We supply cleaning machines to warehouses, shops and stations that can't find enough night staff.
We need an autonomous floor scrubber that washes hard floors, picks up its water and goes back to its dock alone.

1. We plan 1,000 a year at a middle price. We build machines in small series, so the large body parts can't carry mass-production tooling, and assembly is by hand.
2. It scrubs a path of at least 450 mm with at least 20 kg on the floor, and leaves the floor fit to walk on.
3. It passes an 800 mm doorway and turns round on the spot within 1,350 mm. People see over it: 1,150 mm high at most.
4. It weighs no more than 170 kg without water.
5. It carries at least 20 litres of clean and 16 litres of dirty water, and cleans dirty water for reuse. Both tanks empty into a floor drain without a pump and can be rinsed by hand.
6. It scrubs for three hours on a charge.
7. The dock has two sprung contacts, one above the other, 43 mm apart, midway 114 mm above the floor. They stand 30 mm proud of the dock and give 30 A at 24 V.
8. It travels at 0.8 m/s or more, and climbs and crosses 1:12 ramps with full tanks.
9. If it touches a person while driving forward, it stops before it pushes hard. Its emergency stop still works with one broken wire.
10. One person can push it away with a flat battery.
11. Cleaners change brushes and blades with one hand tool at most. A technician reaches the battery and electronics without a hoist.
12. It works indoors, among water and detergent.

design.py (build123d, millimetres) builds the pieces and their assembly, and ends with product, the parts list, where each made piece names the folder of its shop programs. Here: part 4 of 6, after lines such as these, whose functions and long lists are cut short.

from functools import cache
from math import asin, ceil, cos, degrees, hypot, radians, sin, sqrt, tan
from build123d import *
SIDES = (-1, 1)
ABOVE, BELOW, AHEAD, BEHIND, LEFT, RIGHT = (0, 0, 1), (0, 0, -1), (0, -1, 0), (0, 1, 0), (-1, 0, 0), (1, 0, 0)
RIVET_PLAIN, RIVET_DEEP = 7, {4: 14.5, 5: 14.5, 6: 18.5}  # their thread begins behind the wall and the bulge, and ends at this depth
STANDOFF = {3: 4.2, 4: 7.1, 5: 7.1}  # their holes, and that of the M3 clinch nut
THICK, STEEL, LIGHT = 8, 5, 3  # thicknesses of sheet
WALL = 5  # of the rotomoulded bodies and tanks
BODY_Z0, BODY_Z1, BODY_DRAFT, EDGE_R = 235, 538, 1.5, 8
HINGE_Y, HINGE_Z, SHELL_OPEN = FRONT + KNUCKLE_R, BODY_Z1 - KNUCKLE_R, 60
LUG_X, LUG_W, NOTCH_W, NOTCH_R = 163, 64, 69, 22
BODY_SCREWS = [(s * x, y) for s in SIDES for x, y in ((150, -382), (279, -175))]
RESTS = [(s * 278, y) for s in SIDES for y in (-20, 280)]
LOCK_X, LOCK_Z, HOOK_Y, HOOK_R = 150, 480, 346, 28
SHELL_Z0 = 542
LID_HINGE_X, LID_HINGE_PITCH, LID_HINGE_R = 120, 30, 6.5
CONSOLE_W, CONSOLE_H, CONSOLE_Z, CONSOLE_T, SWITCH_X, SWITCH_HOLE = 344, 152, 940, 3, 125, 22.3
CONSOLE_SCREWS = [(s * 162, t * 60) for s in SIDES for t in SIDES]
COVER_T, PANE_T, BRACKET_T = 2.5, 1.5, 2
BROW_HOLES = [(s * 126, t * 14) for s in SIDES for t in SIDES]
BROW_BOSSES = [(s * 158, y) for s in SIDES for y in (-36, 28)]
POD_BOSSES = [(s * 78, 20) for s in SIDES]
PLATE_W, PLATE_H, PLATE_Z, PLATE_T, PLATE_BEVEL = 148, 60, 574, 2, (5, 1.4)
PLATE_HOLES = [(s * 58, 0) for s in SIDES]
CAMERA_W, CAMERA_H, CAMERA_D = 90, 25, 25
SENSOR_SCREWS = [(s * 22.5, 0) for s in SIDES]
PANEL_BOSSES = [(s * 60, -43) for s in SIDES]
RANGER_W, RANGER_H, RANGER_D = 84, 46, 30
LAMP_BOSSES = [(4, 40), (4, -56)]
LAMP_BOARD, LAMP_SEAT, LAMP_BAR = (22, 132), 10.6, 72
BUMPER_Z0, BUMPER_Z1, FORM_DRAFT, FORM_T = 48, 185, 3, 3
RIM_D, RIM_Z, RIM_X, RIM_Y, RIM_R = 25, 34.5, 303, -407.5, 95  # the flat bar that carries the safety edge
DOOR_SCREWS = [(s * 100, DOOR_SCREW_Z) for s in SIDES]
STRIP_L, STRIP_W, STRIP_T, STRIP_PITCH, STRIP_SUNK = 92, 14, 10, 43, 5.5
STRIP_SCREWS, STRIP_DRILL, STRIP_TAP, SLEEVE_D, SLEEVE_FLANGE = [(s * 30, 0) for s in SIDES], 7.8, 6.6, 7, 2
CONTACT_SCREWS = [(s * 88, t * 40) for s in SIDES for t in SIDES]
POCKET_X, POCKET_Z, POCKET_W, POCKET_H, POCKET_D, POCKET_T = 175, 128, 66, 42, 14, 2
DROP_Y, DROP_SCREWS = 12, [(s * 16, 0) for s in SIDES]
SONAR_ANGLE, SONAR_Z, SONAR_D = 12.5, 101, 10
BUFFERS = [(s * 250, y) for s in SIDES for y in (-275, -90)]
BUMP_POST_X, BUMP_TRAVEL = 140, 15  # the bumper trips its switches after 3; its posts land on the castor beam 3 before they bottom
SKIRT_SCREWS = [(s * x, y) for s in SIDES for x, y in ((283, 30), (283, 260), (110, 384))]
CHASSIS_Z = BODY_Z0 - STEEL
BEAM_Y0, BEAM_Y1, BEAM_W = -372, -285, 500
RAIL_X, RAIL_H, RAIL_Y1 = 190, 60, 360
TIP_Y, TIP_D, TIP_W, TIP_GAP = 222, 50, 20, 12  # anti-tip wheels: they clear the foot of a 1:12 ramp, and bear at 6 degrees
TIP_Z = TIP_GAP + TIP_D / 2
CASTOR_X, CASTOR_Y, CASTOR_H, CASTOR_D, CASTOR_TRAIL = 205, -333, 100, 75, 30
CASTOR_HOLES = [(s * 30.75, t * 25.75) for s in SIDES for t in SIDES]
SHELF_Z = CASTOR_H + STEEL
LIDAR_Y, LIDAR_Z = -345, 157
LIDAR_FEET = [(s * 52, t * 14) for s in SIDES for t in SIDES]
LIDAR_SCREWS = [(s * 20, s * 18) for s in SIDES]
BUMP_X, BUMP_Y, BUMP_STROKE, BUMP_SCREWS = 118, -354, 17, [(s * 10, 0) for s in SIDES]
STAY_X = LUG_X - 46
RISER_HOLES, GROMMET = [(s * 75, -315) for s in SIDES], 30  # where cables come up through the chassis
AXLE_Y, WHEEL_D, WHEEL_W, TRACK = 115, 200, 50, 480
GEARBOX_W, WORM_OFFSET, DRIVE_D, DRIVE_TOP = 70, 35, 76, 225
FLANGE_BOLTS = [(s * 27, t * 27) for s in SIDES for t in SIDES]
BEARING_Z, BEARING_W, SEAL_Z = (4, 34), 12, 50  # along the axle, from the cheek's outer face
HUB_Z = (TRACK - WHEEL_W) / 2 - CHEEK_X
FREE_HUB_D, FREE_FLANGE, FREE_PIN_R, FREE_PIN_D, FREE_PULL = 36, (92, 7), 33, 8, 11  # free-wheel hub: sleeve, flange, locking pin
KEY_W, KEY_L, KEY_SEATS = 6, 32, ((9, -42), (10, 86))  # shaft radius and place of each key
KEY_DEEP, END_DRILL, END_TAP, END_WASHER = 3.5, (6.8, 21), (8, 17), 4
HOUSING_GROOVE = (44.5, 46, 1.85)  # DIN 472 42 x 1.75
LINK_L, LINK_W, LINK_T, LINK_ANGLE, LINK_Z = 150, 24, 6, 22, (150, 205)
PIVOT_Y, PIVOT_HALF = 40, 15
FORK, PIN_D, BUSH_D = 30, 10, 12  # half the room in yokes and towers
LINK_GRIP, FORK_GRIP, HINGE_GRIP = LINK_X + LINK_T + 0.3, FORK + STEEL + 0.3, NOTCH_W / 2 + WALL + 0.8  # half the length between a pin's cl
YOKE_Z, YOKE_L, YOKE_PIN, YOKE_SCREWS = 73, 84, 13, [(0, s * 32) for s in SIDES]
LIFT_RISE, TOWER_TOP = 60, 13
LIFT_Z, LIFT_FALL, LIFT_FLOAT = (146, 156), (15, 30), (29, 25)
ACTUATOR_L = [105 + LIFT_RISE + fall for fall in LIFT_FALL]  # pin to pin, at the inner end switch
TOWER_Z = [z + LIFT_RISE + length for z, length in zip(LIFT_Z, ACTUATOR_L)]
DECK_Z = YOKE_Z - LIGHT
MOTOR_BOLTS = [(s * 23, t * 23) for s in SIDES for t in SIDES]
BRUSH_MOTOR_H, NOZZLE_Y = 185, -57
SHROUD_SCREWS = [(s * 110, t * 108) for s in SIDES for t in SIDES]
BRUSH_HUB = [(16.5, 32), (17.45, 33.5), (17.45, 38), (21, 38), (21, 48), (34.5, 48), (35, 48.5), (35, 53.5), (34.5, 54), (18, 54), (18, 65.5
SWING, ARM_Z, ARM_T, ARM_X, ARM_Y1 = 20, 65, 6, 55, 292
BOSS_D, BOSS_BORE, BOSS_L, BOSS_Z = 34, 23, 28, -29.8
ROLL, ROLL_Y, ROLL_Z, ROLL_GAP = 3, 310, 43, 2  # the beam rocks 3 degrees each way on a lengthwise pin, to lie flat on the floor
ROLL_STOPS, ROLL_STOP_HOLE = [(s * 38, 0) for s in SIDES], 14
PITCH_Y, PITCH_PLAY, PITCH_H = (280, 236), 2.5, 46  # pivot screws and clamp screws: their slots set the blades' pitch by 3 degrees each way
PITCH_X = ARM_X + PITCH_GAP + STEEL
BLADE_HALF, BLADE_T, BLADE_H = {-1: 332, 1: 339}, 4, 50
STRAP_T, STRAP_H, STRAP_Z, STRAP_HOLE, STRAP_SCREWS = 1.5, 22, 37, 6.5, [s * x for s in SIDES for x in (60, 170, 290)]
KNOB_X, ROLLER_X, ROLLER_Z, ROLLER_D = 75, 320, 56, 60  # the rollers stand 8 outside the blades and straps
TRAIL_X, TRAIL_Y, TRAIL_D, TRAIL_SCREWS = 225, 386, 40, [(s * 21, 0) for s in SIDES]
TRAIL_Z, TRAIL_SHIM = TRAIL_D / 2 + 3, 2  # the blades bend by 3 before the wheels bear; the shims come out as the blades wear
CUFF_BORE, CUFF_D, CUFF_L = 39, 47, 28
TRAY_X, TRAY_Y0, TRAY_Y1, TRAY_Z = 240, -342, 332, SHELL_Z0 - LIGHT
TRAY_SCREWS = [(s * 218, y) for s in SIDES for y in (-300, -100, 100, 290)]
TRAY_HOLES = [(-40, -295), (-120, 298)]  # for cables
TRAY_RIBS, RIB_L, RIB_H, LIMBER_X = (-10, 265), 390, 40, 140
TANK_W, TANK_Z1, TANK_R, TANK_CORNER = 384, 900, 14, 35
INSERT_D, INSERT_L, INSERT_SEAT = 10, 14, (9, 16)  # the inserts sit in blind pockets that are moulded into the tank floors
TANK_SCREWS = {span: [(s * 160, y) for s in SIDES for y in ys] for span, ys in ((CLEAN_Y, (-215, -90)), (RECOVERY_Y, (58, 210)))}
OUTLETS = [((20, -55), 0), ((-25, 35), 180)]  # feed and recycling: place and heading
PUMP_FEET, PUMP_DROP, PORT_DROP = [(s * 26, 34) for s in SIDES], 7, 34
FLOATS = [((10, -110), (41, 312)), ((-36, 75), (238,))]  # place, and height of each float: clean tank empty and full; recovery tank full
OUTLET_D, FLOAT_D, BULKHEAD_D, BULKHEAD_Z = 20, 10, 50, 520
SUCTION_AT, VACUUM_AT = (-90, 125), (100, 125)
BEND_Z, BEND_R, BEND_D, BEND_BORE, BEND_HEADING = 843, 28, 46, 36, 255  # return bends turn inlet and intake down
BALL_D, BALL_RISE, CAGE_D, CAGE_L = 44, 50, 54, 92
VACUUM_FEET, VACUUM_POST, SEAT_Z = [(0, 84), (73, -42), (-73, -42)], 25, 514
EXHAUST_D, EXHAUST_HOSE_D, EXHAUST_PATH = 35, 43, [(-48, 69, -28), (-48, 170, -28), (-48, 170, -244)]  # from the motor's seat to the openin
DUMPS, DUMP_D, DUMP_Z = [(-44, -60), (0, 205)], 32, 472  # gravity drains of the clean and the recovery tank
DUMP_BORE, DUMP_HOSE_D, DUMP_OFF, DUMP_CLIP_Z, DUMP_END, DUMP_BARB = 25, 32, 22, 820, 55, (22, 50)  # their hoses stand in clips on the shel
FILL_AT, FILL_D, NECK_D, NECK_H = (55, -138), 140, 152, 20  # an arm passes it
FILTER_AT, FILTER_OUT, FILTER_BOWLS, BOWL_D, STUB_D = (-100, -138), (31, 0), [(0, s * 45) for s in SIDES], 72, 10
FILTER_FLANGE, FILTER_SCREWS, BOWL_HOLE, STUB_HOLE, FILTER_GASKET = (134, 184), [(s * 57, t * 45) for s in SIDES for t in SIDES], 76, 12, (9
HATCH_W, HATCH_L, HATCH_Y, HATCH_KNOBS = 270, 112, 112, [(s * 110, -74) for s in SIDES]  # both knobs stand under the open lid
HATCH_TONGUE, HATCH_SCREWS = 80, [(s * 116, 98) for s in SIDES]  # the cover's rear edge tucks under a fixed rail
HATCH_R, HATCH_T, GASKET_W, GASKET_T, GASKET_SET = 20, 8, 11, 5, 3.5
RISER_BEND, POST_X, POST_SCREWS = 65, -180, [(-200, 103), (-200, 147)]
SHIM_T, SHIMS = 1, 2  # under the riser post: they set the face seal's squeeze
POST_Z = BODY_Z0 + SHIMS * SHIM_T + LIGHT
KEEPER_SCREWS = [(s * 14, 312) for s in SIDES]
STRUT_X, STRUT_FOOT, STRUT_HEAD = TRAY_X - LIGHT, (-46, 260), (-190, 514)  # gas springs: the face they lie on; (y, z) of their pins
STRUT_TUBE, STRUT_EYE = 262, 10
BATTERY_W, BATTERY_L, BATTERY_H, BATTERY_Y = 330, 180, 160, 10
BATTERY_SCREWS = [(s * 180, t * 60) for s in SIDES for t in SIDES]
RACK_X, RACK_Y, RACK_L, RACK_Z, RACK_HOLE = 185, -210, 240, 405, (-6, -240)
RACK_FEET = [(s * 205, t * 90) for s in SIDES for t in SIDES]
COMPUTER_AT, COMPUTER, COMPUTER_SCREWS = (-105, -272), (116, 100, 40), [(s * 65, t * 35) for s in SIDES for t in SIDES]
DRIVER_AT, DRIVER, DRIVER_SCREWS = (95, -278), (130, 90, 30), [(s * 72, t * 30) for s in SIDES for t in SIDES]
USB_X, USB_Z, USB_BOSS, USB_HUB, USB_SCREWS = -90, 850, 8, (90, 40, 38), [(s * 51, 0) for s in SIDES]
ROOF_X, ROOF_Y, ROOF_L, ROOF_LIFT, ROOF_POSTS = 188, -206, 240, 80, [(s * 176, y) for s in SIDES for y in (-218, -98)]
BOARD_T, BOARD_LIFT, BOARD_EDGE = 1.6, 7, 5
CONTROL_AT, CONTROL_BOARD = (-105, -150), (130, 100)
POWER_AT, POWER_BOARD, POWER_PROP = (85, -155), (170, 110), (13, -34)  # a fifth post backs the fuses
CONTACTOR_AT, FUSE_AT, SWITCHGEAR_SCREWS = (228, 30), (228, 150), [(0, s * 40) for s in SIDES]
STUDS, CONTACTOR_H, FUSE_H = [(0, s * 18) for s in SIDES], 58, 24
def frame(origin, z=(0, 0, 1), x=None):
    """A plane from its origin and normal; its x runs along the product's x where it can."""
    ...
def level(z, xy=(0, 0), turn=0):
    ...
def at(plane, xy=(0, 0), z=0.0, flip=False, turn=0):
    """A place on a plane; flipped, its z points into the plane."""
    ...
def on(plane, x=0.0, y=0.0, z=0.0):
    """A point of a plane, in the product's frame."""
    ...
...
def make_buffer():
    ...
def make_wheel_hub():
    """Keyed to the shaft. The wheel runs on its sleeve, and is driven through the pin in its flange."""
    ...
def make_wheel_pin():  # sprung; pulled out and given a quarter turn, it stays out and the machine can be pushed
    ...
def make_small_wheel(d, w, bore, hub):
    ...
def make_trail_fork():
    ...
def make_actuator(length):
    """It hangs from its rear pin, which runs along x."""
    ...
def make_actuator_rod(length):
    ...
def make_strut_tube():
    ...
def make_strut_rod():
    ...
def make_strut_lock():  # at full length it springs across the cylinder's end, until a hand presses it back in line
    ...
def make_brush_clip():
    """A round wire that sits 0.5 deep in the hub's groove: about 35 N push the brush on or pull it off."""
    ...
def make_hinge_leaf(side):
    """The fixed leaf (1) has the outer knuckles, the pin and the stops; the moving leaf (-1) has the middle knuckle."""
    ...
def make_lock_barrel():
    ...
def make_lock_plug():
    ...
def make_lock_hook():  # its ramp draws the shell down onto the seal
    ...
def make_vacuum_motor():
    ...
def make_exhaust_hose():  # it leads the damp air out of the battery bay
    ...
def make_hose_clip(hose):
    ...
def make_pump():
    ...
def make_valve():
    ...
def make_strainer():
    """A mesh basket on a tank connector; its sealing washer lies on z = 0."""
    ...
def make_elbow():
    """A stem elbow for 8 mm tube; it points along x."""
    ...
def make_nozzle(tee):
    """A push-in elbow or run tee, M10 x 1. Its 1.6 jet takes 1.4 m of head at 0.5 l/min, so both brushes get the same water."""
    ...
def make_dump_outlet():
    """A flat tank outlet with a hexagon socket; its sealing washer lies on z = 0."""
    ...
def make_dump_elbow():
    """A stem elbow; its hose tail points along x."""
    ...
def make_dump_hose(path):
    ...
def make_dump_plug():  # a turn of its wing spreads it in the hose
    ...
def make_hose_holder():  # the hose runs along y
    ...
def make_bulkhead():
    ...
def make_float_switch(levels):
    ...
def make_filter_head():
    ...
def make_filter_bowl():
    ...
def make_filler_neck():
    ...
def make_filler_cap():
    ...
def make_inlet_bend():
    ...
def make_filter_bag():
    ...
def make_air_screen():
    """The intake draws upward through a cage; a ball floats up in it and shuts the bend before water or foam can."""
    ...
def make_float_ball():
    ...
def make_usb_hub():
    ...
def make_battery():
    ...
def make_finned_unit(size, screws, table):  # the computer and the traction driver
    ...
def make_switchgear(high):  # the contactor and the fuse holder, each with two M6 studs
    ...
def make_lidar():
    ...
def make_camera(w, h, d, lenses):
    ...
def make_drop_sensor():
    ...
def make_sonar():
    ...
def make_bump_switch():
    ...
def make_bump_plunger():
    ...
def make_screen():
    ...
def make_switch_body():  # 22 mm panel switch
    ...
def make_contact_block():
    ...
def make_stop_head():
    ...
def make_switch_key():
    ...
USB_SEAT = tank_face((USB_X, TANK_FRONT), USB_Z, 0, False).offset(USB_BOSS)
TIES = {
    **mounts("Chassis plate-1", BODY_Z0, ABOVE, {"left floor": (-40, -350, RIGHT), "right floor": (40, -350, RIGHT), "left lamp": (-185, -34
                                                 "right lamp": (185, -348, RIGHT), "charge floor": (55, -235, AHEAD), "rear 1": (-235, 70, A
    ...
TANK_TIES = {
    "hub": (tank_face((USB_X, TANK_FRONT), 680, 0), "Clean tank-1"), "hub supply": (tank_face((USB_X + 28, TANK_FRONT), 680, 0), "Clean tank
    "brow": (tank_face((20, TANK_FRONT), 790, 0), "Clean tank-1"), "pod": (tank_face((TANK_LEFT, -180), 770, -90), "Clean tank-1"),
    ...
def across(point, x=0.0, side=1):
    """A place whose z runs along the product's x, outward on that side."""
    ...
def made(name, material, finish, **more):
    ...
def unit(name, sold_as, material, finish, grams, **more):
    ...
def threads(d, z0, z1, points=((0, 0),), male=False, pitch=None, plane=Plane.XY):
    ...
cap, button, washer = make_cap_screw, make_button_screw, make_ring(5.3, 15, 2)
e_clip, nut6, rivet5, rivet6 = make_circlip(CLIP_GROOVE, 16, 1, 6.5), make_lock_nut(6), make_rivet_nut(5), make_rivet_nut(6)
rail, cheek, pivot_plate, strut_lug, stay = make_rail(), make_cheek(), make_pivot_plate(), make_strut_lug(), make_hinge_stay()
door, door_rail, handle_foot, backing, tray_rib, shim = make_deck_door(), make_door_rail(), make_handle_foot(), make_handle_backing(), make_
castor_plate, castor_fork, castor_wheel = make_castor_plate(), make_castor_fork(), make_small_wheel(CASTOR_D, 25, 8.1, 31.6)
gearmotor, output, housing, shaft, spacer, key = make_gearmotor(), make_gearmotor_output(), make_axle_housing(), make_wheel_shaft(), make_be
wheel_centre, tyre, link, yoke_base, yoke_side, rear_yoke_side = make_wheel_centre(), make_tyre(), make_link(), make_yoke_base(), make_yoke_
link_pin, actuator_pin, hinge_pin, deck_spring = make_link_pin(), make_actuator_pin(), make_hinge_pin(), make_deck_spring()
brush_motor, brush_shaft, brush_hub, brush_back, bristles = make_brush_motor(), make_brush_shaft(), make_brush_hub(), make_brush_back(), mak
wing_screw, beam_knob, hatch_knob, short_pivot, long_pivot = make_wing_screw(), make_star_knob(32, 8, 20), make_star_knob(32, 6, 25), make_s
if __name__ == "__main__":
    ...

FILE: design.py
    roller, trail_fork, trail_wheel = make_small_wheel(ROLLER_D, 14, 8.1, 15.7), make_trail_fork(), make_small_wheel(TRAIL_D, 17, 6.1, 19.6)

    buffer, door_edge, strip, pocket, drop_sensor, sonar = make_buffer(), make_door_safety_edge(), make_charging_strip(), make_sensor_pocket(), make_drop_sensor(), make_sonar()
    bump_switch, bump_plunger, lamp_board, lamp_bar, rest = make_bump_switch(), make_bump_plunger(), make_lamp_board(), make_lamp_bar(), make_rest()
    camera, camera_pane, camera_bracket = make_camera(CAMERA_W, CAMERA_H, CAMERA_D, (-22, 0, 22)), make_camera_pane(), make_camera_bracket()
    pump, strainer, elbow, bulkhead, face_seal, bowl = make_pump(), make_strainer(), make_elbow(), make_bulkhead(), make_face_seal(), make_filter_bowl()
    strut_tube, strut_rod, fixed_leaf, moving_leaf = make_strut_tube(), make_strut_rod(), make_hinge_leaf(1), make_hinge_leaf(-1)
    switch_body, contact_block, tie_mount, thick_grommet, thin_grommet = make_switch_body(), make_contact_block(), make_tie_mount(), make_grommet(STEEL), make_grommet(LIGHT)
    dump_outlet, dump_elbow, dump_plug, hose_holder, standpipe = make_dump_outlet(), make_dump_elbow(), make_dump_plug(), make_hose_holder(), make_standpipe()
    wheel_hub, wheel_pin, bumper_post, swing_boss, support_bracket = make_wheel_hub(), make_wheel_pin(), make_bumper_post(), make_swing_boss(), make_support_bracket()
    tip_wheel, tip_pivot = make_small_wheel(TIP_D, TIP_W - 2, 10.1, TIP_W - 0.3), make_shoulder_screw(TIP_W, 10)

    here, upright, athwart = Location(), Plane.YZ.location, Plane.XZ.location
    tank_floor, tank_top, filters, hatch = level(SHELL_Z0 + WALL), level(TANK_Z1), level(TANK_Z1, FILTER_AT), level(TANK_Z1, (0, HATCH_Y))
    shelf, lidar_seat, vacuum_seat = level(SHELF_Z), level(LIDAR_Z, (0, LIDAR_Y)), level(SEAT_Z, VACUUM_AT)
    terminals, sleeve = CONTACT.offset(-STRIP_SUNK - COVER_T - SLEEVE_FLANGE), make_bush(4.2, SLEEVE_D, 11, COVER_T + SLEEVE_FLANGE, SLEEVE_FLANGE)
    bumps = [level(SHELF_Z, (s * BUMP_X, BUMP_Y)) for s in SIDES]
    hinge_pins = [(s * LUG_X, HINGE_Y, HINGE_Z) for s in SIDES]
    pivots = ((YOKES[1], THICK), (ROLL_AT, STEEL))  # of the squeegee's swing and roll, with the plate that holds each pin
    tower_tops = [at(p, (0, YOKE_PIN), z - YOKE_Z) for p, z in zip(YOKES, TOWER_Z)]
    inlet, intake = [level(BEND_Z, xy, BEND_HEADING) for xy in (SUCTION_AT, VACUUM_AT)]
    stop_at, key_at, hook_z = (-SWITCH_X, 0), (SWITCH_X, 0), HOOK_Y - LOCK.origin.Y + 1.5

    assembly = Compound(children=[
        Location((0, 0, CHASSIS_Z)) * make_chassis_plate(),  # Chassis plate-1
        Location((0, BEAM_Y1, CASTOR_H)) * make_castor_beam(),  # Castor beam-1
        *[Location((s * (RAIL_X + STEEL / 2), BEAM_Y1, CHASSIS_Z)) * upright * rail for s in SIDES],  # Rail
        *[Location(axle.origin, (0, 0, 90 - 90 * s)) * cheek for s, axle in zip(SIDES, AXLES)],  # Cheek
        *[Location((s * (FORK + STEEL / 2), PIVOT_Y, CHASSIS_Z)) * upright * pivot_plate for s in SIDES],  # Pivot plate
        tower_tops[0] * make_tower(),  # Tower-1
        tower_tops[1] * make_rear_tower(),  # Rear tower-1
        *[across((0, *STRUT_FOOT), s * (STRUT_X - STRUT_EYE - THICK / 2) - THICK / 2) * strut_lug for s in SIDES],  # Strut lug
        *[Location((s * STAY_X, HINGE_Y, HINGE_Z)) * upright * stay for s in SIDES],  # Hinge stay
        *[at(FLOOR, xy) * thick_grommet for xy in RISER_HOLES],  # Chassis grommet
        *[at(p) * castor_plate for p in CASTORS],  # Castor plate
        *[at(p) * castor_fork for p in CASTORS],  # Castor fork
        *[across(on(p, 0, CASTOR_TRAIL, CASTOR_D / 2 - CASTOR_H)) * castor_wheel for p in CASTORS],  # Castor wheel
        *[at(p, xy, -2.5, True) * button(8, 20) for p in CASTORS for xy in CASTOR_HOLES],  # Castor screw
        *[at(p, xy, STEEL) * make_lock_nut(8) for p in CASTORS for xy in CASTOR_HOLES],  # Castor nut
        *[across((0, TIP_Y, TIP_Z), RAIL_X - TIP_W / 2, s) * tip_wheel for s in SIDES],  # Tip wheel
        *[across((0, TIP_Y, TIP_Z), -RAIL_X, -s) * tip_pivot for s in SIDES],  # Tip screw
        *[across((0, TIP_Y, TIP_Z), RAIL_X + STEEL, s) * make_nut(8, 13, 6.8) for s in SIDES],  # Tip nut

        *[Location((s * GEARBOX_X, AXLE_Y, WHEEL_D / 2)) * gearmotor for s in SIDES],  # Gearmotor
        *[at(p) * output for p in AXLES],  # Gearmotor output
        *[at(p) * housing for p in AXLES],  # Axle housing
        *[at(p, xy, 10) * cap(8, 30) for p in AXLES for xy in FLANGE_BOLTS],  # Housing screw
        *[at(p) * shaft for p in AXLES],  # Wheel shaft
        *[at(p, z=z) * make_ring(20, 27, BEARING_W) for p in AXLES for z in BEARING_Z],  # Bearing inner ring
        *[at(p, z=z) * make_ring(27.2, 42, BEARING_W) for p in AXLES for z in BEARING_Z],  # Bearing outer ring
        *[at(p, z=BEARING_Z[0] + BEARING_W) * spacer for p in AXLES],  # Bearing spacer
        *[at(p, z=BEARING_Z[0] - 1.2) * make_shaft_circlip() for p in AXLES],  # Shaft circlip
        *[at(p, z=HOUSING_GROOVE[1]) * make_circlip(37, HOUSING_GROOVE[0], 1.75, 9) for p in AXLES],  # Bore circlip
        *[at(p, z=SEAL_Z) * make_ring(25, 42, 7) for p in AXLES],  # Shaft seal
        *[at(p, (r - KEY_DEEP, 0), z) * key for p in AXLES for r, z in KEY_SEATS],  # Key
        *[at(p, z=HUB_Z) * wheel_hub for p in AXLES],  # Wheel hub
        *[at(p, (0, FREE_PIN_R), HUB_Z) * wheel_pin for p in AXLES],  # Wheel pin
        *[at(p, z=HUB_Z) * wheel_centre for p in AXLES],  # Wheel centre
        *[at(p, z=HUB_Z) * tyre for p in AXLES],  # Tyre
        *[at(p, z=HUB_Z + WHEEL_W) * make_ring(8.4, 30, END_WASHER) for p in AXLES],  # Wheel washer
        *[at(p, z=HUB_Z + WHEEL_W + END_WASHER) * button(8, 20) for p in AXLES],  # Wheel screw

        *[at(p) * link for p in LINKS],  # Link
        *[at(p, (x, 0), flip=True) * make_bush(PIN_D, BUSH_D, 18, 7) for p in LINKS for x in (0, LINK_L)],  # Link bush
        *[across(p) * link_pin for p in LINK_PINS],  # Link pin
        *[across(p, LINK_GRIP, s) * e_clip for p in LINK_PINS for s in SIDES],  # Link clip
        *[at(p) * yoke_base for p in YOKES],  # Yoke base
        *[at(YOKES[0], (x, 0)) * upright * yoke_side for x in (-FORK - STEEL, FORK)],  # Yoke side
        *[at(YOKES[1], (x, 0)) * upright * rear_yoke_side for x in (-FORK - STEEL, FORK)],  # Rear yoke side
        tower_tops[0] * make_actuator(ACTUATOR_L[0]),  # Actuator-1
        tower_tops[1] * make_actuator(ACTUATOR_L[1]),  # Rear actuator-1
        Location(LIFT_PINS[0]) * make_actuator_rod(ACTUATOR_L[0]),  # Actuator rod-1
        Location(LIFT_PINS[1]) * make_actuator_rod(ACTUATOR_L[1]),  # Rear actuator rod-1
        *[across(p) * actuator_pin for p in FORK_PINS],  # Actuator pin
        *[across(p, 10.25, s) * make_ring(10.2, 15, 19.5) for p in FORK_PINS for s in SIDES],  # Actuator sleeve
        *[across(p, FORK_GRIP, s) * e_clip for p in FORK_PINS for s in SIDES],  # Actuator clip
        *[at(toward(a, b), z=-PIN_D / 2) * deck_spring for a, b in SPRING_ENDS],  # Deck spring

        at(DECK) * make_deck_plate(),  # Deck plate-1
        at(DECK) * make_splash_shroud(),  # Splash shroud-1
        *[at(DECK, xy, -FORM_T, True) * washer for xy in SHROUD_SCREWS],  # Shroud washer
        *[at(DECK, xy, -FORM_T - 2, True) * button(5, 16) for xy in SHROUD_SCREWS],  # Shroud screw
        *[at(DECK, xy, LIGHT) * make_lock_nut(5) for xy in SHROUD_SCREWS],  # Shroud nut
        *[at(YOKES[0], xy, -LIGHT, True) * cap(8, 12) for xy in YOKE_SCREWS],  # Yoke screw
        *[at(p, z=YOKE_Z) * brush_motor for p in BRUSHES],  # Brush motor
        *[at(p, z=YOKE_Z) * brush_shaft for p in BRUSHES],  # Brush shaft
        *[at(p, xy, DECK_Z, True) * cap(6, 12) for p in BRUSHES for xy in MOTOR_BOLTS],  # Brush motor screw
        *[at(p) * brush_hub for p in BRUSHES],  # Brush hub
        *[at(p, z=BRUSH_HUB[0][1], flip=True) * make_ring(6.4, 24, 2) for p in BRUSHES],  # Hub washer
        *[at(p, z=BRUSH_HUB[0][1] - 2, flip=True) * cap(6, 16) for p in BRUSHES],  # Hub screw
        *[at(p) * brush_back for p in BRUSHES],  # Brush back
        *[at(p) * bristles for p in BRUSHES],  # Bristles
        *[at(p) * make_brush_clip() for p in BRUSHES],  # Brush clip
        at(BRUSHES[0], (0, NOZZLE_Y), YOKE_Z) * make_nozzle(False),  # Nozzle elbow-1
        at(BRUSHES[1], (0, NOZZLE_Y), YOKE_Z, turn=180) * make_nozzle(True),  # Nozzle tee-1
        *[at(p, (0, NOZZLE_Y), DECK_Z, True) * make_nut(10, 15, 5) for p in BRUSHES],  # Nozzle nut

        at(YOKES[1]) * make_swing_pin(),  # Swing pin-1
        at(ROLL_AT) * make_roll_pivot(),  # Roll pivot-1
        *[at(p, z=t) * make_ring(8.4, 23, END_WASHER) for p, t in pivots],  # Swing washer
        *[at(p, z=t + END_WASHER) * button(8, 20) for p, t in pivots],  # Swing screw
        *[at(YOKES[1], xy, flip=True) * cap(8, 10) for xy in YOKE_SCREWS],  # Stop screw
        *[at(ROLL_AT, xy, -ROLL_GAP) * cap(6, 8) for xy in ROLL_STOPS],  # Roll stop screw
        *[at(p, z=BOSS_Z) * swing_boss for p, _ in pivots],  # Swing boss
        *[at(p, z=BOSS_Z + BOSS_L * top, flip=not top) * make_bush(20, BOSS_BORE, 30, 11.5, 1.5) for p, _ in pivots for top in (0, 1)],  # Swing bush
        Location((0, 0, ARM_Z)) * make_swing_arm(),  # Swing arm-1
        here * make_pitch_bracket(),  # Pitch bracket-1
        *[across((0, y, ROLL_Z), PITCH_X, s) * make_ring(6.4, 20, 2) for s in SIDES for y in PITCH_Y],  # Pitch washer
        *[across((0, y, ROLL_Z), PITCH_X + 2, s) * cap(6, 16) for s in SIDES for y in PITCH_Y],  # Pitch screw
        here * make_beam_holder(),  # Beam holder-1
        *[Location((0, 0, ARM_Z + STEEL / 2), (0, 90 - 90 * s, 0)) * support_bracket for s in SIDES],  # Support bracket
        *[at(level(ARM_Z + STEEL), xy) * button(6, 16) for xy in TRAIL_BOSSES],  # Support bracket screw
        *[at(level(ARM_Z, xy), hole, flip=True) * washer for xy in TRAILS for hole in TRAIL_SCREWS],  # Support shim
        *[at(level(ARM_Z - TRAIL_SHIM), xy) * trail_fork for xy in TRAILS],  # Support fork
        *[across((*xy, TRAIL_Z)) * trail_wheel for xy in TRAILS],  # Support wheel
        *[at(level(ARM_Z, xy), hole, -TRAIL_SHIM - 2, True) * button(5, 10) for xy in TRAILS for hole in TRAIL_SCREWS],  # Support screw
        here * make_squeegee_beam(),  # Squeegee beam-1
        here * make_front_blade(),  # Front blade-1
        here * make_rear_blade(),  # Rear blade-1
        here * make_front_strap(),  # Front strap-1
        here * make_rear_strap(),  # Rear strap-1
        *[at(blade_face(-1, x, BLADE_T + STRAP_T)) * button(5, 12) for x in STRAP_SCREWS],  # Strap screw
        *[at(blade_face(1, x, BLADE_T + STRAP_T)) * wing_screw for x in STRAP_SCREWS],  # Wing screw
        *[at(level(ARM_Z + STEEL), xy) * beam_knob for xy in KNOBS],  # Beam knob
        *[at(level(ROLLER_Z + 8), xy) * roller for xy in ROLLERS],  # Wall roller
        *[at(level(ROLLER_Z), xy) * long_pivot for xy in ROLLERS],  # Roller screw

        Location((0, BATTERY_Y, BODY_Z0)) * make_battery(),  # Battery-1
        *[at(FLOOR, xy, 3) * cap(5, 8) for xy in shifted(BATTERY_SCREWS, (0, BATTERY_Y))],  # Battery screw
        at(FLOOR, CONTACTOR_AT) * make_switchgear(CONTACTOR_H),  # Contactor-1
        at(FLOOR, FUSE_AT) * make_switchgear(FUSE_H),  # Main fuse-1
        *[at(FLOOR, xy, 5) * cap(5, 10) for place in (CONTACTOR_AT, FUSE_AT) for xy in shifted(SWITCHGEAR_SCREWS, place)],  # Switchgear screw
        at(FLOOR, (0, RACK_Y), flip=True) * make_electronics_rack(),  # Electronics rack-1
        *[at(FLOOR, xy, LIGHT) * cap(5, 8) for xy in shifted(RACK_FEET, (0, RACK_Y))],  # Rack screw
        at(RACK, RACK_HOLE) * thin_grommet,  # Rack grommet-1
        at(RACK, COMPUTER_AT) * make_finned_unit(COMPUTER, COMPUTER_SCREWS, COMPUTER_SOCKETS),  # Computer-1
        at(RACK, DRIVER_AT) * make_finned_unit(DRIVER, DRIVER_SCREWS, DRIVER_SOCKETS),  # Traction driver-1
        *[at(RACK, xy, 2) * button(3, 6) for xy in UNIT_SCREWS],  # Unit screw
        *[at(RACK, xy, -LIGHT) * make_ring(3, STANDOFF[3], LIGHT + BOARD_LIFT) for xy in BOARD_POSTS],  # Board standoff
        at(RACK, CONTROL_AT, BOARD_LIFT) * make_control_board(),  # Control board-1
        at(RACK, POWER_AT, BOARD_LIFT) * make_power_board(),  # Power board-1
        *[at(RACK, xy, BOARD_LIFT + BOARD_T) * button(3, 6) for xy in BOARD_POSTS],  # Board screw
        *[at(RACK, xy) * make_roof_post() for xy in ROOF_POSTS],  # Roof post
        at(RACK, (0, ROOF_Y), ROOF_LIFT) * make_rack_roof(),  # Rack roof-1
        *[at(RACK, xy, ROOF_LIFT + BRACKET_T) * button(4, 10) for xy in ROOF_POSTS],  # Roof screw
        Location((*SUCTION_AT, SEAT_Z)) * make_riser_post(),  # Riser post-1
        Location((*SUCTION_AT, SEAT_Z)) * make_riser_pipe(),  # Riser pipe-1
        Location((*SUCTION_AT, SEAT_Z)) * athwart * make_riser_rib(),  # Riser rib-1
        *[at(FLOOR, z=n * SHIM_T) * shim for n in range(SHIMS)],  # Post shim
        *[at(level(POST_Z), xy) * cap(5, 10) for xy in POST_SCREWS],  # Post screw
        *[at(p, z=-CUFF_L) * make_ring(CUFF_BORE, CUFF_D, CUFF_L) for p in CUFFS],  # Hose cuff
        at(CUFFS[0], z=-15) * make_hose_clip(CUFF_D),  # Cuff clip-1
        *[Location((*xy, SEAT_Z)) * face_seal for xy in (SUCTION_AT, VACUUM_AT)],  # Face seal

        at(shelf, (0, LIDAR_Y), flip=True) * make_lidar_bracket(),  # Lidar bracket-1
        *[at(shelf, xy, LIGHT) * cap(5, 8) for xy in shifted(LIDAR_FEET, (0, LIDAR_Y))],  # Lidar foot screw
        at(lidar_seat) * make_lidar(),  # Lidar-1
        *[at(lidar_seat, xy, -LIGHT, True) * button(3, 8) for xy in LIDAR_SCREWS],  # Lidar screw
        *[at(p) * bump_switch for p in bumps],  # Bump switch
        *[at(p) * bump_plunger for p in bumps],  # Bump plunger
        *[at(p, xy, 16) * cap(4, 20) for p in bumps for xy in BUMP_SCREWS],  # Bump switch screw
        here * make_bumper(),  # Bumper-1
        Location((0, 0, RIM_Z)) * make_rim(),  # Rim-1
        Location((0, RIM_Y + STEEL / 2, RIM_Z - RIM_D / 2)) * make_rim_web(),  # Rim web-1
        Location((0, 0, RIM_Z)) * make_safety_edge(),  # Safety edge-1
        *[Location((s * BUMP_POST_X, 0, 0)) * upright * bumper_post for s in SIDES],  # Bumper post
        here * make_left_hanger(),  # Left hanger-1
        here * make_right_hanger(),  # Right hanger-1
        *[at(p) * door for p in DOORS],  # Deck door
        *[at(p, (0, RIM_Z), turn=90 - 90 * s) * door_rail for s, p in zip(SIDES, DOORS)],  # Door rail
        *[at(p, (0, RIM_Z), STEEL) * door_edge for p in DOORS],  # Door safety edge
        *[at(p, xy, LIGHT) * button(5, 8) for p in DOORS for xy in DOOR_SCREWS],  # Door screw
        *[at(level(BUMPER_Z1), xy) * buffer for xy in BUFFERS],  # Buffer
        *[at(level(BUMPER_Z1 - FORM_T - STEEL), xy, flip=True) * button(8, 16) for xy in BUFFERS],  # Hanger screw
        *[at(FLOOR, xy) * button(8, 16) for xy in BUFFERS],  # Buffer screw
        at(CONTACT) * make_contact_panel(),  # Contact panel-1
        *[at(CONTACT, xy, -STRIP_SUNK) * strip for xy in STRIPS],  # Charging strip
        *[at(terminals, hole, SLEEVE_FLANGE, True) * sleeve for xy in STRIPS for hole in shifted(STRIP_SCREWS, xy)],  # Strip sleeve
        *[at(terminals, hole, flip=True) * button(4, 10) for xy in STRIPS for hole in shifted(STRIP_SCREWS, xy)],  # Strip screw
        *[at(CONTACT, xy, COVER_T) * button(4, 12) for xy in CONTACT_SCREWS],  # Contact panel screw
        *[at(CONTACT, xy, -FORM_T, True) * make_lock_nut(4) for xy in CONTACT_SCREWS],  # Contact panel nut
        *[at(p) * pocket for p in POCKETS],  # Sensor pocket
        *[at(p, (0, DROP_Y), -POCKET_D) * drop_sensor for p in POCKETS],  # Drop sensor
        *[at(p, xy, -POCKET_D - POCKET_T, True) * button(3, 8) for p in POCKETS for xy in shifted(DROP_SCREWS, (0, DROP_Y))],  # Drop sensor screw
        *[at(p) * sonar for p in SONARS + REAR_SONARS],  # Sonar
        *[at(p, z=-wall, flip=True) * make_ring(SONAR_D, 14, 5) for places, wall in ((SONARS, FORM_T + 0.27), (REAR_SONARS, WALL)) for p in places],  # Sonar nut
        here * make_rear_skirt(),  # Rear skirt-1
        *[at(level(CHASSIS_Z - FORM_T), xy, flip=True) * make_ring(6.4, 20, 2) for xy in SKIRT_SCREWS],  # Skirt washer
        *[at(level(CHASSIS_Z - FORM_T - 2), xy, flip=True) * button(6, 25) for xy in SKIRT_SCREWS],  # Skirt screw

        here * make_lower_body(),  # Lower body-1
        *[at(FLOOR, xy, flip=True) * rivet6 for xy in BODY_SCREWS + SKIRT_SCREWS],  # Body rivet nut
        *[at(FLOOR, xy, -STEEL, True) * cap(6, 20) for xy in BODY_SCREWS],  # Body screw
        *[at(p) * make_blanking_plug() for p in STRUT_PORTS],  # Blanking plug
        *[at(level(BODY_Z1), xy) * rest for xy in RESTS],  # Shell rest
        at(LAMPS[0]) * make_left_lens(),  # Left lens-1
        at(LAMPS[1]) * make_right_lens(),  # Right lens-1
        *[at(p, (s * LAMP_MIDDLE[0], LAMP_MIDDLE[1]), -LAMP_SEAT - BOARD_T) * lamp_board for s, p in zip(SIDES, LAMPS)],  # Lamp board
        *[at(p, (0, v), -LAMP_SEAT - BOARD_T, turn=90 - 90 * s) * lamp_bar for s, p in zip(SIDES, LAMPS) for _, v in LAMP_BOSSES],  # Lamp bar
        *[at(p, (s * u, v), -LAMP_SEAT - BOARD_T - BRACKET_T, True) * make_tapping_screw(13) for s, p in zip(SIDES, LAMPS) for u, v in LAMP_BOSSES],  # Lamp screw
        at(PANEL) * make_central_panel(),  # Central panel-1
        at(PANEL) * make_ranger_pane(),  # Ranger pane-1
        *[at(PANEL, xy, 0.2 - WALL, True) * make_ring(4, 5, -4) for xy in PANEL_BOSSES],  # Panel insert
        at(PANEL, z=-WALL) * make_ranger_bracket(),  # Ranger bracket-1
        *[at(PANEL, xy, -WALL - BRACKET_T, True) * button(4, 6) for xy in PANEL_BOSSES],  # Panel screw
        at(PANEL, z=-WALL) * make_camera(RANGER_W, RANGER_H, RANGER_D, (-20, 20)),  # Ranger-1
        *[at(PANEL, xy, -WALL - RANGER_D - BRACKET_T, True) * button(3, 6) for xy in SENSOR_SCREWS],  # Ranger screw
        at(LOCK) * make_lock_barrel(),  # Lock barrel-1
        at(LOCK, z=-WALL, flip=True) * make_nut(19, 24, 4),  # Lock nut-1
        at(LOCK) * make_lock_plug(),  # Lock plug-1
        at(LOCK, z=hook_z) * make_lock_hook(),  # Lock hook-1
        at(LOCK, z=hook_z - 3, flip=True) * button(5, 10),  # Hook screw-1

        here * make_upper_shell(),  # Upper shell-1
        *[across(p) * hinge_pin for p in hinge_pins],  # Hinge pin
        *[across(p, HINGE_GRIP, s) * e_clip for p in hinge_pins for s in SIDES],  # Hinge clip
        at(BROW) * make_brow(),  # Brow-1
        at(POD) * make_side_pod(),  # Side pod-1
        *[at(p, xy, -WALL, True) * make_tapping_screw(16) for p, points in ((BROW, BROW_BOSSES), (POD, POD_BOSSES)) for xy in points],  # Hood screw
        at(PLATE) * make_camera_plate(),  # Camera plate-1
        *[at(p) * camera_pane for p in (*CAMERA_SEATS[:2], PLATE)],  # Camera pane
        at(CAMERA_SEATS[0]) * make_brow_bracket(),  # Brow bracket-1
        *[at(p) * camera_bracket for p in CAMERA_SEATS[1:]],  # Camera bracket
        *[at(p, xy, -BRACKET_T, True) * make_clinch_nut() for p, points in zip(CAMERA_SEATS, (BROW_HOLES, PLATE_HOLES, PLATE_HOLES)) for xy in points],  # Bracket nut
        *[at(p, z=-2) * camera for p in CAMERA_SEATS],  # Camera
        *[at(p, xy, -CAMERA_D - 2 - BRACKET_T, True) * button(3, 6) for p in CAMERA_SEATS for xy in SENSOR_SCREWS],  # Camera screw

        *[at(p, xy) * button(3, 6) for p, points in ((BROW_EYE, BROW_HOLES), (POD_EYE, PLATE_HOLES)) for xy in points],  # Eye screw
        *[at(PLATE, xy, PLATE_T) * button(3, 12) for xy in PLATE_HOLES],  # Plate screw
        at(CONSOLE) * make_console(),  # Console-1
        *[at(CONSOLE, xy) * rivet5 for xy in CONSOLE_SCREWS],  # Console rivet nut
        *[at(CONSOLE, xy, CONSOLE_T) * button(5, 16) for xy in CONSOLE_SCREWS],  # Console screw
        at(CONSOLE, z=CONSOLE_T) * make_screen(),  # Screen-1
        at(CONSOLE, stop_at, CONSOLE_T) * switch_body,  # Stop button body-1
        at(CONSOLE, stop_at, CONSOLE_T) * make_stop_head(),  # Stop button head-1
        at(CONSOLE, stop_at, CONSOLE_T) * contact_block,  # Stop button contacts-1
        at(CONSOLE, key_at, CONSOLE_T) * switch_body,  # Key switch body-1
        at(CONSOLE, key_at, CONSOLE_T) * make_switch_key(),  # Key switch lock-1
        at(CONSOLE, key_at, CONSOLE_T) * contact_block,  # Key switch contacts-1
        *[at(CONSOLE, xy, flip=True) * make_ring(22, 29, 6) for xy in (stop_at, key_at)],  # Switch nut
        at(HANDLE) * make_handle(),  # Handle-1
        *[at(HANDLE, xy) * handle_foot for xy in HANDLE_FEET],  # Handle foot
        *[at(HANDLE, xy, -WALL - ARM_T) * backing for xy in HANDLE_FEET],  # Handle backing
        *[at(HANDLE, xy, STEEL) * button(6, 16) for xy in HANDLE_SCREWS],  # Handle screw
        *[at(BACK, (x, 0)) * rivet5 for x, _ in DUMPS],  # Holder rivet nut
        *[at(BACK, (x, 0)) * hose_holder for x, _ in DUMPS],  # Hose holder
        *[at(BACK, (x, 0), 3) * button(5, 16) for x, _ in DUMPS],  # Holder screw
        here * make_lid(),  # Lid-1
        *[at(LEDGE, xy) * rest for xy in LID_RESTS],  # Lid rest
        *[at(LID_HINGE, (s * LID_HINGE_X, 0)) * fixed_leaf for s in SIDES],  # Fixed leaf
        *[at(LID_HINGE, (s * LID_HINGE_X, 0)) * moving_leaf for s in SIDES],  # Moving leaf
        *[at(LID_HINGE, xy) * rivet5 for leaf in SIDES for xy in LEAF_SCREWS[leaf]],  # Leaf rivet nut
        *[at(LID_HINGE, xy, 5) * button(5, 16) for leaf in SIDES for xy in LEAF_SCREWS[leaf]],  # Leaf screw
        *[at(p) * make_rivet_nut(4) for p in LANYARD_EYES],  # Lanyard rivet nut
        *[at(p) * make_ring(4.3, 10, 0.8) for p in LANYARD_EYES],  # Lanyard eye
        *[at(p, z=0.8) * button(4, 12) for p in LANYARD_EYES],  # Lanyard screw

        Location((0, 0, SHELL_Z0)) * make_tank_tray(),  # Tank tray-1
        *[Location((0, y, SHELL_Z0)) * athwart * tray_rib for y in TRAY_RIBS],  # Tray rib
        *[at(TRAY, xy, LIGHT, True) * rivet6 for xy in TRAY_SCREWS],  # Tray rivet nut
        *[at(TRAY, xy, flip=True) * button(6, 16) for xy in TRAY_SCREWS],  # Tray screw
        *[at(TRAY, xy, LIGHT) * thin_grommet for xy in TRAY_HOLES],  # Tray grommet
        *[at(USB_SEAT, xy, -USB_BOSS) * make_weld_boss() for xy in USB_SCREWS],  # USB hub boss
        at(USB_SEAT) * make_usb_hub(),  # USB hub-1
        *[at(USB_SEAT, xy, 2) * button(3, 8) for xy in USB_SCREWS],  # USB hub screw
        at(TRAY, (LOCK_X, 0)) * make_keeper(),  # Keeper-1
        *[at(TRAY, xy, LIGHT, True) * rivet5 for xy in shifted(KEEPER_SCREWS, (LOCK_X, 0))],  # Keeper rivet nut
        *[at(TRAY, xy, -LIGHT, True) * button(5, 18) for xy in shifted(KEEPER_SCREWS, (LOCK_X, 0))],  # Keeper screw
        at(KEEPER) * short_pivot,  # Keeper pin-1
        at(KEEPER, z=-LIGHT, flip=True) * nut6,  # Keeper nut-1
        *[at(toward(a, b)) * strut_tube for a, b in STRUT_ENDS],  # Gas spring tube
        *[at(toward(b, a)) * strut_rod for a, b in STRUT_ENDS],  # Gas spring rod
        at(toward(*STRUT_ENDS[0][::-1])) * make_strut_lock(),  # Gas spring lock-1
        *[across((0, *yz), x, way * s) * short_pivot for yz, x, way in ((STRUT_HEAD, -STRUT_X, -1), (STRUT_FOOT, STRUT_X - STRUT_EYE, 1)) for s in SIDES],  # Strut screw
        *[across((0, *STRUT_HEAD), TRAY_X, s) * nut6 for s in SIDES],  # Strut nut
        here * make_clean_tank(),  # Clean tank-1
        here * make_recovery_tank(),  # Recovery tank-1
        *[at(TRAY, xy, LIGHT) * make_ring(6, INSERT_D, INSERT_L) for points in TANK_SCREWS.values() for xy in points],  # Tank insert
        *[at(TRAY, xy, flip=True) * make_ring(6.4, 20, 2) for points in TANK_SCREWS.values() for xy in points],  # Tank washer
        *[at(TRAY, xy, -2, True) * button(6, 16) for points in TANK_SCREWS.values() for xy in points],  # Tank screw
        *[at(tank_floor, xy) * strainer for xy, _ in OUTLETS],  # Strainer
        *[at(TRAY, xy, LIGHT, True) * make_back_nut(OUTLET_D) for xy, _ in OUTLETS],  # Strainer nut
        *[at(TRAY, xy, -PORT_DROP, turn=turn) * elbow for xy, turn in OUTLETS],  # Elbow
        *[at(tank_floor, xy) * dump_outlet for xy in DUMPS],  # Dump outlet
        *[at(TRAY, xy, LIGHT, True) * make_back_nut(DUMP_D) for xy in DUMPS],  # Dump nut
        *[at(level(DUMP_Z), xy, turn=90) * dump_elbow for xy in DUMPS],  # Dump elbow
        here * make_dump_hose(DUMP_PATHS[0]),  # Clean dump hose-1
        here * make_dump_hose(DUMP_PATHS[1]),  # Dirty dump hose-1
        *[at(frame(path[0], BEHIND), z=9) * make_hose_clip(DUMP_HOSE_D) for path in DUMP_PATHS],  # Dump clip
        *[at(p) * dump_plug for p in DUMP_MOUTHS],  # Dump plug
        at(tank_floor, FLOATS[0][0]) * make_float_switch(FLOATS[0][1]),  # Low float-1
        at(tank_floor, FLOATS[1][0]) * make_float_switch(FLOATS[1][1]),  # Full float-1
        *[at(TRAY, xy, LIGHT, True) * make_back_nut(FLOAT_D) for xy, _ in FLOATS],  # Float nut
        *[at(tank_floor, xy) * bulkhead for xy in (SUCTION_AT, VACUUM_AT)],  # Bulkhead
        *[at(TRAY, xy, flip=True) * make_back_nut(BULKHEAD_D) for xy in (SUCTION_AT, VACUUM_AT)],  # Bulkhead nut
        *[at(tank_floor, xy, 5) * standpipe for xy in (VACUUM_AT, SUCTION_AT)],  # Standpipe
        at(inlet) * make_inlet_bend(),  # Inlet bend-1
        at(inlet, (2 * BEND_R, 0)) * make_filter_bag(),  # Filter bag-1
        at(intake) * make_air_screen(),  # Air screen-1
        at(intake, (2 * BEND_R, 0), 3 - CAGE_L) * make_float_ball(),  # Float ball-1
        at(hatch) * make_hatch_gasket(),  # Hatch gasket-1
        at(hatch, z=GASKET_SET) * make_hatch_cover(),  # Hatch cover-1
        *[at(hatch, xy) * make_retaining_spacer() for xy in HATCH_KNOBS],  # Hatch spacer
        at(hatch) * make_hatch_rail(),  # Hatch rail-1
        *[at(hatch, xy, BRACKET_T) * button(6, 16) for xy in HATCH_SCREWS],  # Hatch rail screw
        *[at(hatch, xy, GASKET_SET + HATCH_T) * hatch_knob for xy in HATCH_KNOBS],  # Hatch knob
        *[at(p, xy) * rivet6 for p, points in ((filters, FILTER_SCREWS), (hatch, HATCH_KNOBS + HATCH_SCREWS)) for xy in points],  # Top rivet nut
        at(filters) * make_filter_gasket(),  # Filter gasket-1
        *[at(filters, xy) * make_ring(6.4, 13, GASKET_SET) for xy in FILTER_SCREWS],  # Filter spacer
        at(filters, z=GASKET_SET) * make_filter_head(),  # Filter head-1
        *[at(filters, xy, GASKET_SET) * bowl for xy in FILTER_BOWLS],  # Filter bowl
        *[at(filters, xy, GASKET_SET, True) * make_ring(20, 48, 150) for xy in FILTER_BOWLS],  # Filter cartridge
        *[at(filters, xy, GASKET_SET + 5) * button(6, 25) for xy in FILTER_SCREWS],  # Filter screw
        at(tank_top, FILL_AT) * make_filler_neck(),  # Filler neck-1
        at(tank_top, FILL_AT) * make_filler_cap(),  # Filler cap-1
        *[at(TRAY, xy, LIGHT, True) * make_ring(4, STANDOFF[4], LIGHT + PUMP_DROP) for xy in PUMP_POSTS],  # Pump standoff
        *[at(p) * pump for p in PUMP_SEATS],  # Pump
        at(VALVE_SEAT) * make_valve(),  # Water valve-1
        *[at(TRAY, xy, -PUMP_DROP - 4, True) * button(4, 10) for xy in PUMP_POSTS],  # Pump screw
        *[at(vacuum_seat, xy, SHELL_Z0 - SEAT_Z, True) * make_ring(5, STANDOFF[5], VACUUM_POST) for xy in VACUUM_FEET],  # Vacuum standoff
        at(vacuum_seat) * make_vacuum_motor(),  # Vacuum motor-1
        *[at(vacuum_seat, xy, SHELL_Z0 - SEAT_Z - VACUUM_POST - 5, True) * cap(5, 12) for xy in VACUUM_FEET],  # Vacuum screw
        at(vacuum_seat) * make_exhaust_hose(),  # Exhaust hose-1
        at(frame(on(vacuum_seat, *EXHAUST_PATH[0]), BEHIND), z=7) * make_hose_clip(EXHAUST_HOSE_D),  # Hose clip-1
        *[at(p) * tie_mount for p, _ in TIES.values()],  # Tie mount
        *[at(p) * tie_mount for p, _ in TANK_TIES.values()],  # Tank tie mount
    ])

    S235, SS, AL, BLACK = "mild steel S235", "stainless steel 304", "aluminium 6061-T6", "black paint"
    WHITE, DARK = "#e6e4ee plastic", "#24242d plastic"
    CASTOR = "sealed plate castor 75 mm, non-marking, 100 kg"
    GEARMOTOR = "brushless right-angle gear motor 24 V 200 W, 30:1, hollow shaft 18, with spring brake, Hall sensors and 1024-line encoder"
    BRUSH_MOTOR = "planetary gear motor 24 V 150 W, 10:1, 270 rpm, sealed output bearings"
    ACTUATORS = [f"electric linear actuator 24 V, 750 N, 10 mm/s, stroke {LIFT_RISE + fall}, {length} drawn in, with end switches and bushed eyes" for fall, length in zip(LIFT_FALL, ACTUATOR_L)]
    WHEEL, BRUSH = "drive wheel 200 x 50, polyurethane on aluminium, free-wheel hub with locking pin, bore 20 with keyway", "disc brush 248, polypropylene, hexagon socket 36 with spring clip"
    SUPPORT, STRUT = "fixed castor 40 x 17 polyurethane", "gas spring with eyes 8/18, stroke 200, length 485, 250 N, damped in both directions"
    TORQUE_HINGE, CAM_LOCK = "torque hinge 50 x 50, 2.5 N m, with stop", "cam lock 19 x 50 with hook cam, quarter turn"
    FILTER, BUMP = "twin water filter, cartridges 50 and 30 micron", f"sealed plunger limit switch, stroke {BUMP_STROKE}, 1 NC, 24 V 1 A"
    STOP, KEY = "latching emergency stop switch, 22 mm, IP65, 2 NC 24 V 3 A", "on-off key switch, 22 mm, IP65, 1 NO 24 V 3 A"
    SHUT_OFF, FILLER = "push-on ball float shut-off 40, with return bend and cage", "spin-weld tank neck, bore 140, with threaded cap, EPDM liner and roll-over vent"
    rivet_nut = lambda name, d: unit(name, f"closed-end blind rivet nut M{d}, flush head", SS, "stainless steel", d * d / 8, threads=threads(d, -RIVET_PLAIN, -RIVET_DEEP[d]))
    shoulder = lambda name, length: unit(name, f"shoulder screw ISO 7379 8 x {length}, M6", SS, "stainless steel", 12, threads=threads(6, 0, -11, male=True))
    back_nut = lambda name, d, pitch, h: unit(name, f"back nut M{d} x {pitch}", "PA6", "grey plastic", d / 3, threads=threads(d, 0, h, pitch=pitch))
    big_washer = lambda name, size, grams=7: unit(name, f"large washer {size} x 2", SS, "stainless steel", grams)
    rubber_rest = lambda name: unit(name, "push-in rubber buffer 16 x 4", "rubber EPDM", "black rubber", 1)
    float_switch = lambda name, levels: unit(name, f"float switch, {len(levels)} reed, stem {levels[-1] + 19}, with EPDM washer", SS, "stainless steel", 30 * len(levels) + levels[-1] / 4,
                                             threads=threads(FLOAT_D, 0, -18, male=True))

    pieces = dict([
        made("Upper shell", "HDPE", WHITE), made("Lid", "HDPE", WHITE), made("Lower body", "HDPE", DARK),
        made("Clean tank", "HDPE", "#b9d3e6 plastic"), made("Recovery tank", "HDPE", "grey plastic"),
        made("Bumper", "ABS", DARK), made("Rear skirt", "ABS", DARK), made("Splash shroud", "ABS", DARK),
        made("Brow", "PC-ABS", WHITE), made("Side pod", "PC-ABS", WHITE), made("Central panel", "ABS", "#454358 plastic"),
        made("Left lens", "PC", "#ffbe28 plastic"), made("Right lens", "PC", "#ffbe28 plastic"),
        made("Contact panel", "PA6-GF30 V0", "black plastic"), made("Sensor pocket", "ABS", "black plastic"),
        made("Camera pane", "acrylic", "clear"), made("Ranger pane", "acrylic", "#a896a6 plastic"),  # both pass infrared
        made("Camera plate", "aluminium 5052-H32", "#6f6a78 paint"), made("Console", "aluminium 5052-H32", BLACK), made("Rack roof", "aluminium 5052-H32", "aluminium"),
        made("Charging strip", "copper", "copper"), made("Rim", S235, BLACK), made("Handle", S235, BLACK),
        *[made(name, S235, BLACK) for name in ("Chassis plate", "Castor beam", "Rail", "Cheek", "Pivot plate", "Tower", "Rear tower", "Strut lug", "Hinge stay",
                                               "Left hanger", "Right hanger", "Bumper post", "Deck door", "Door rail", "Handle foot", "Tray rib",
                                               "Lidar bracket", "Electronics rack", "Tank tray", "Swing arm", "Swing boss", "Pitch bracket", "Rim web")],
        *[made(name, S235, "zinc steel") for name in ("Link", "Yoke base", "Yoke side", "Rear yoke side", "Beam holder", "Support bracket", "Keeper", "Handle backing",
                                                      "Camera bracket", "Brow bracket", "Ranger bracket", "Lamp bar")],
        *[made(name, SS, "stainless steel") for name in ("Deck plate", "Front strap", "Rear strap", "Riser post", "Riser rib", "Post shim", "Riser pipe",
                                                        "Standpipe", "Deck spring", "Hatch rail")],
        *[made(name, "stainless steel 303", "stainless steel") for name in ("Wheel shaft", "Link pin", "Actuator pin", "Hinge pin", "Swing pin", "Roll pivot")],
        *[made(name, AL, "aluminium") for name in ("Axle housing", "Bearing spacer", "Brush hub")],
        made("Squeegee beam", "aluminium A356", "aluminium"), made("Front blade", "rubber NR", "red rubber"), made("Rear blade", "rubber NR", "red rubber"),
        *[made(name, "foam", "black foam") for name in ("Face seal", "Hatch gasket", "Filter gasket")], made("Hatch cover", "acrylic", "clear"),
        *[made(name, "FR4", "green") for name in ("Control board", "Power board", "Lamp board")],

        unit("Castor plate", CASTOR, "zinc steel", "zinc steel", 153), unit("Castor fork", CASTOR, "zinc steel", "zinc steel", 194), unit("Castor wheel", CASTOR, "TPU", "grey plastic", 87),
        unit("Gearmotor", GEARMOTOR, "aluminium and steel", "dark grey paint", 5200,
             threads=[t for s in SIDES for t in threads(8, 0, -17, FLANGE_BOLTS, plane=frame((s * GEARBOX_W / 2, 0, 0), (s, 0, 0)))]),
        unit("Gearmotor output", GEARMOTOR, "steel", "steel", 430),
        unit("Wheel centre", WHEEL, "aluminium", "aluminium", 900), unit("Tyre", WHEEL, "TPU", "dark grey rubber", 600),
        unit("Wheel hub", WHEEL, "zinc steel", "zinc steel", 600), unit("Wheel pin", WHEEL, "stainless steel and PA6", "yellow plastic", 18),
        unit("Tip wheel", "wheel 50 x 18, polyamide, plain bore 10, 100 kg", "PA6", "black plastic", 30),
        unit("Tip screw", "shoulder screw ISO 7379 10 x 20, M8", SS, "stainless steel", 26, threads=threads(8, 0, -13, male=True)),
        unit("Actuator", ACTUATORS[0], "aluminium and zinc", "aluminium", 720), unit("Actuator rod", ACTUATORS[0], "steel and bronze", "chrome", 230),
        unit("Rear actuator", ACTUATORS[1], "aluminium and zinc", "aluminium", 745), unit("Rear actuator rod", ACTUATORS[1], "steel and bronze", "chrome", 255),
        unit("Brush motor", BRUSH_MOTOR, "aluminium and steel", BLACK, 3800, threads=threads(6, 0, 12, MOTOR_BOLTS)),
        unit("Brush shaft", BRUSH_MOTOR, "steel", "steel", 90, threads=threads(6, -40, -24)),
        unit("Brush back", BRUSH, "PP", "#d8cdb0 plastic", 520), unit("Bristles", BRUSH, "PP", "black plastic", 280),
        unit("Brush clip", BRUSH, "stainless spring steel 301", "stainless steel", 2.6, flexible=True),
        unit("Support fork", SUPPORT, "stainless steel", "stainless steel", 60), unit("Support wheel", SUPPORT, "TPU", "grey plastic", 20),
        unit("Wall roller", "wheel 60 x 14, polyurethane, plain bore 8", "TPU", "grey plastic", 35),
        unit("Gas spring tube", STRUT, S235, BLACK, 170), unit("Gas spring rod", STRUT, "steel C45", "chrome", 115),
        unit("Gas spring lock", STRUT, "steel and PA6", "red paint", 105),  # the left spring is ordered with its safety locking tube
        unit("Fixed leaf", TORQUE_HINGE, "zinc", BLACK, 55), unit("Moving leaf", TORQUE_HINGE, "zinc", BLACK, 45),
        unit("Lock barrel", CAM_LOCK, "zinc", "chrome", 60, threads=threads(19, 0, -50, male=True, pitch=1)),
        unit("Lock plug", CAM_LOCK, "zinc", "chrome", 35, threads=threads(5, hook_z, hook_z + 10)), unit("Lock hook", CAM_LOCK, "zinc steel", "zinc steel", 25),
        unit("Battery", "lithium iron phosphate pack 24 V 60 Ah, IP65, with management board on CAN, shunt, thermistors, fused 5 A outlet and a charge port that senses the dock",
             "steel", "#27508c paint", 17000),
        unit("Contactor", "dc contactor 100 A, coil 24 V 4 W", "PA6-GF30", "black plastic", 400), unit("Main fuse", "bolt-down fuse 50 A 32 V in holder", "PA6-GF30", "black plastic", 90),
        unit("Computer", "passively cooled navigation computer 24 V 25 W with inertial sensor, CAN with 120 ohm terminator, powered Ethernet port, Wi-Fi and 4G", "aluminium", "dark grey paint", 900),
        unit("Traction driver", "dual brushless servo driver 24 V, 2 x 20 A peak, CAN with 120 ohm terminator, brake outputs and a safe-torque-off input", "aluminium", "aluminium", 550),
        unit("USB hub", "self-powered USB 3 hub 24 V 2 W, 4 ports of 1.5 A each", "aluminium", BLACK, 170),
        unit("Lidar", "planar lidar 48 V 4 W, 270 degrees, power over Ethernet", "PC", "black plastic", 130, threads=threads(3, 0, 7, LIDAR_SCREWS)),
        unit("Camera", "stereo depth camera 90 x 25 x 25, USB-C, 5 V 2 W", "aluminium", BLACK, 72, threads=threads(3, -CAMERA_D, 6 - CAMERA_D, SENSOR_SCREWS)),
        unit("Ranger", "time-of-flight camera, USB-C, 5 V 4 W", "aluminium", BLACK, 180, threads=threads(3, -RANGER_D, 6 - RANGER_D, SENSOR_SCREWS)),
        unit("Drop sensor", "infrared drop sensor 5 V 0.2 W", "ABS", DARK, 15, threads=threads(3, 0, 7, DROP_SCREWS)),
        unit("Sonar", "ultrasonic sensor M10 x 1, 5 V 0.1 W", "ABS", "grey plastic", 5, threads=threads(SONAR_D, 0, -12, male=True)),
        unit("Bump switch", BUMP, "PA6", "black plastic", 40), unit("Bump plunger", BUMP, "stainless steel", "stainless steel", 6),
        unit("Screen", "snap-in touch screen 7 inch, USB-C, 5 V 4 W", "ABS and glass", "black plastic", 380),
        unit("Stop button body", STOP, "PA6", "yellow plastic", 14, threads=threads(22, 0, -20, male=True, pitch=1.5)),
        unit("Stop button head", STOP, "PA6", "red plastic", 14), unit("Stop button contacts", STOP, "PA6", "grey plastic", 28),
        unit("Key switch body", KEY, "PA6", "black plastic", 12, threads=threads(22, 0, -20, male=True, pitch=1.5)),
        unit("Key switch lock", KEY, "zinc", "chrome", 24), unit("Key switch contacts", KEY, "PA6", "grey plastic", 20),
        unit("Vacuum motor", "bypass vacuum motor 24 V 300 W, tangential exhaust", "steel and PA6", "dark grey paint", 1900),
        unit("Exhaust hose", "hose elbow 90 degrees, for 35 mm stubs", "rubber EPDM", "black rubber", 190),
        *[unit(name, "worm-drive hose clip DIN 3017 32-50 x 9", SS, "stainless steel", 19) for name in ("Hose clip", "Cuff clip")],
        unit("Hose cuff", "push-on cuff 40 of the suction hose", "rubber EPDM", "black rubber", 18),
        unit("Pump", "diaphragm pump 24 V 20 W, 3 l/min, push-in 8", "PP and steel", "black plastic", 550),
        unit("Water valve", "solenoid water valve 2/2, 24 V 5 W, closed at rest, push-in 8", "PA6", "blue plastic", 130),
        unit("Strainer", "tank connector M20 with mesh strainer and EPDM washer", SS, "stainless steel", 45, threads=threads(OUTLET_D, 0, -26, male=True, pitch=1.5)),
        unit("Elbow", "push-in stem elbow 12 to 8", "acetal (POM)", "light grey plastic", 10),
        unit("Nozzle elbow", "push-in elbow 8, M10 x 1, with 1.6 orifice", "brass", "nickel", 25, threads=threads(10, 0, -10, male=True)),
        unit("Nozzle tee", "push-in run tee 8, M10 x 1, with 1.6 orifice", "brass", "nickel", 32, threads=threads(10, 0, -10, male=True)),
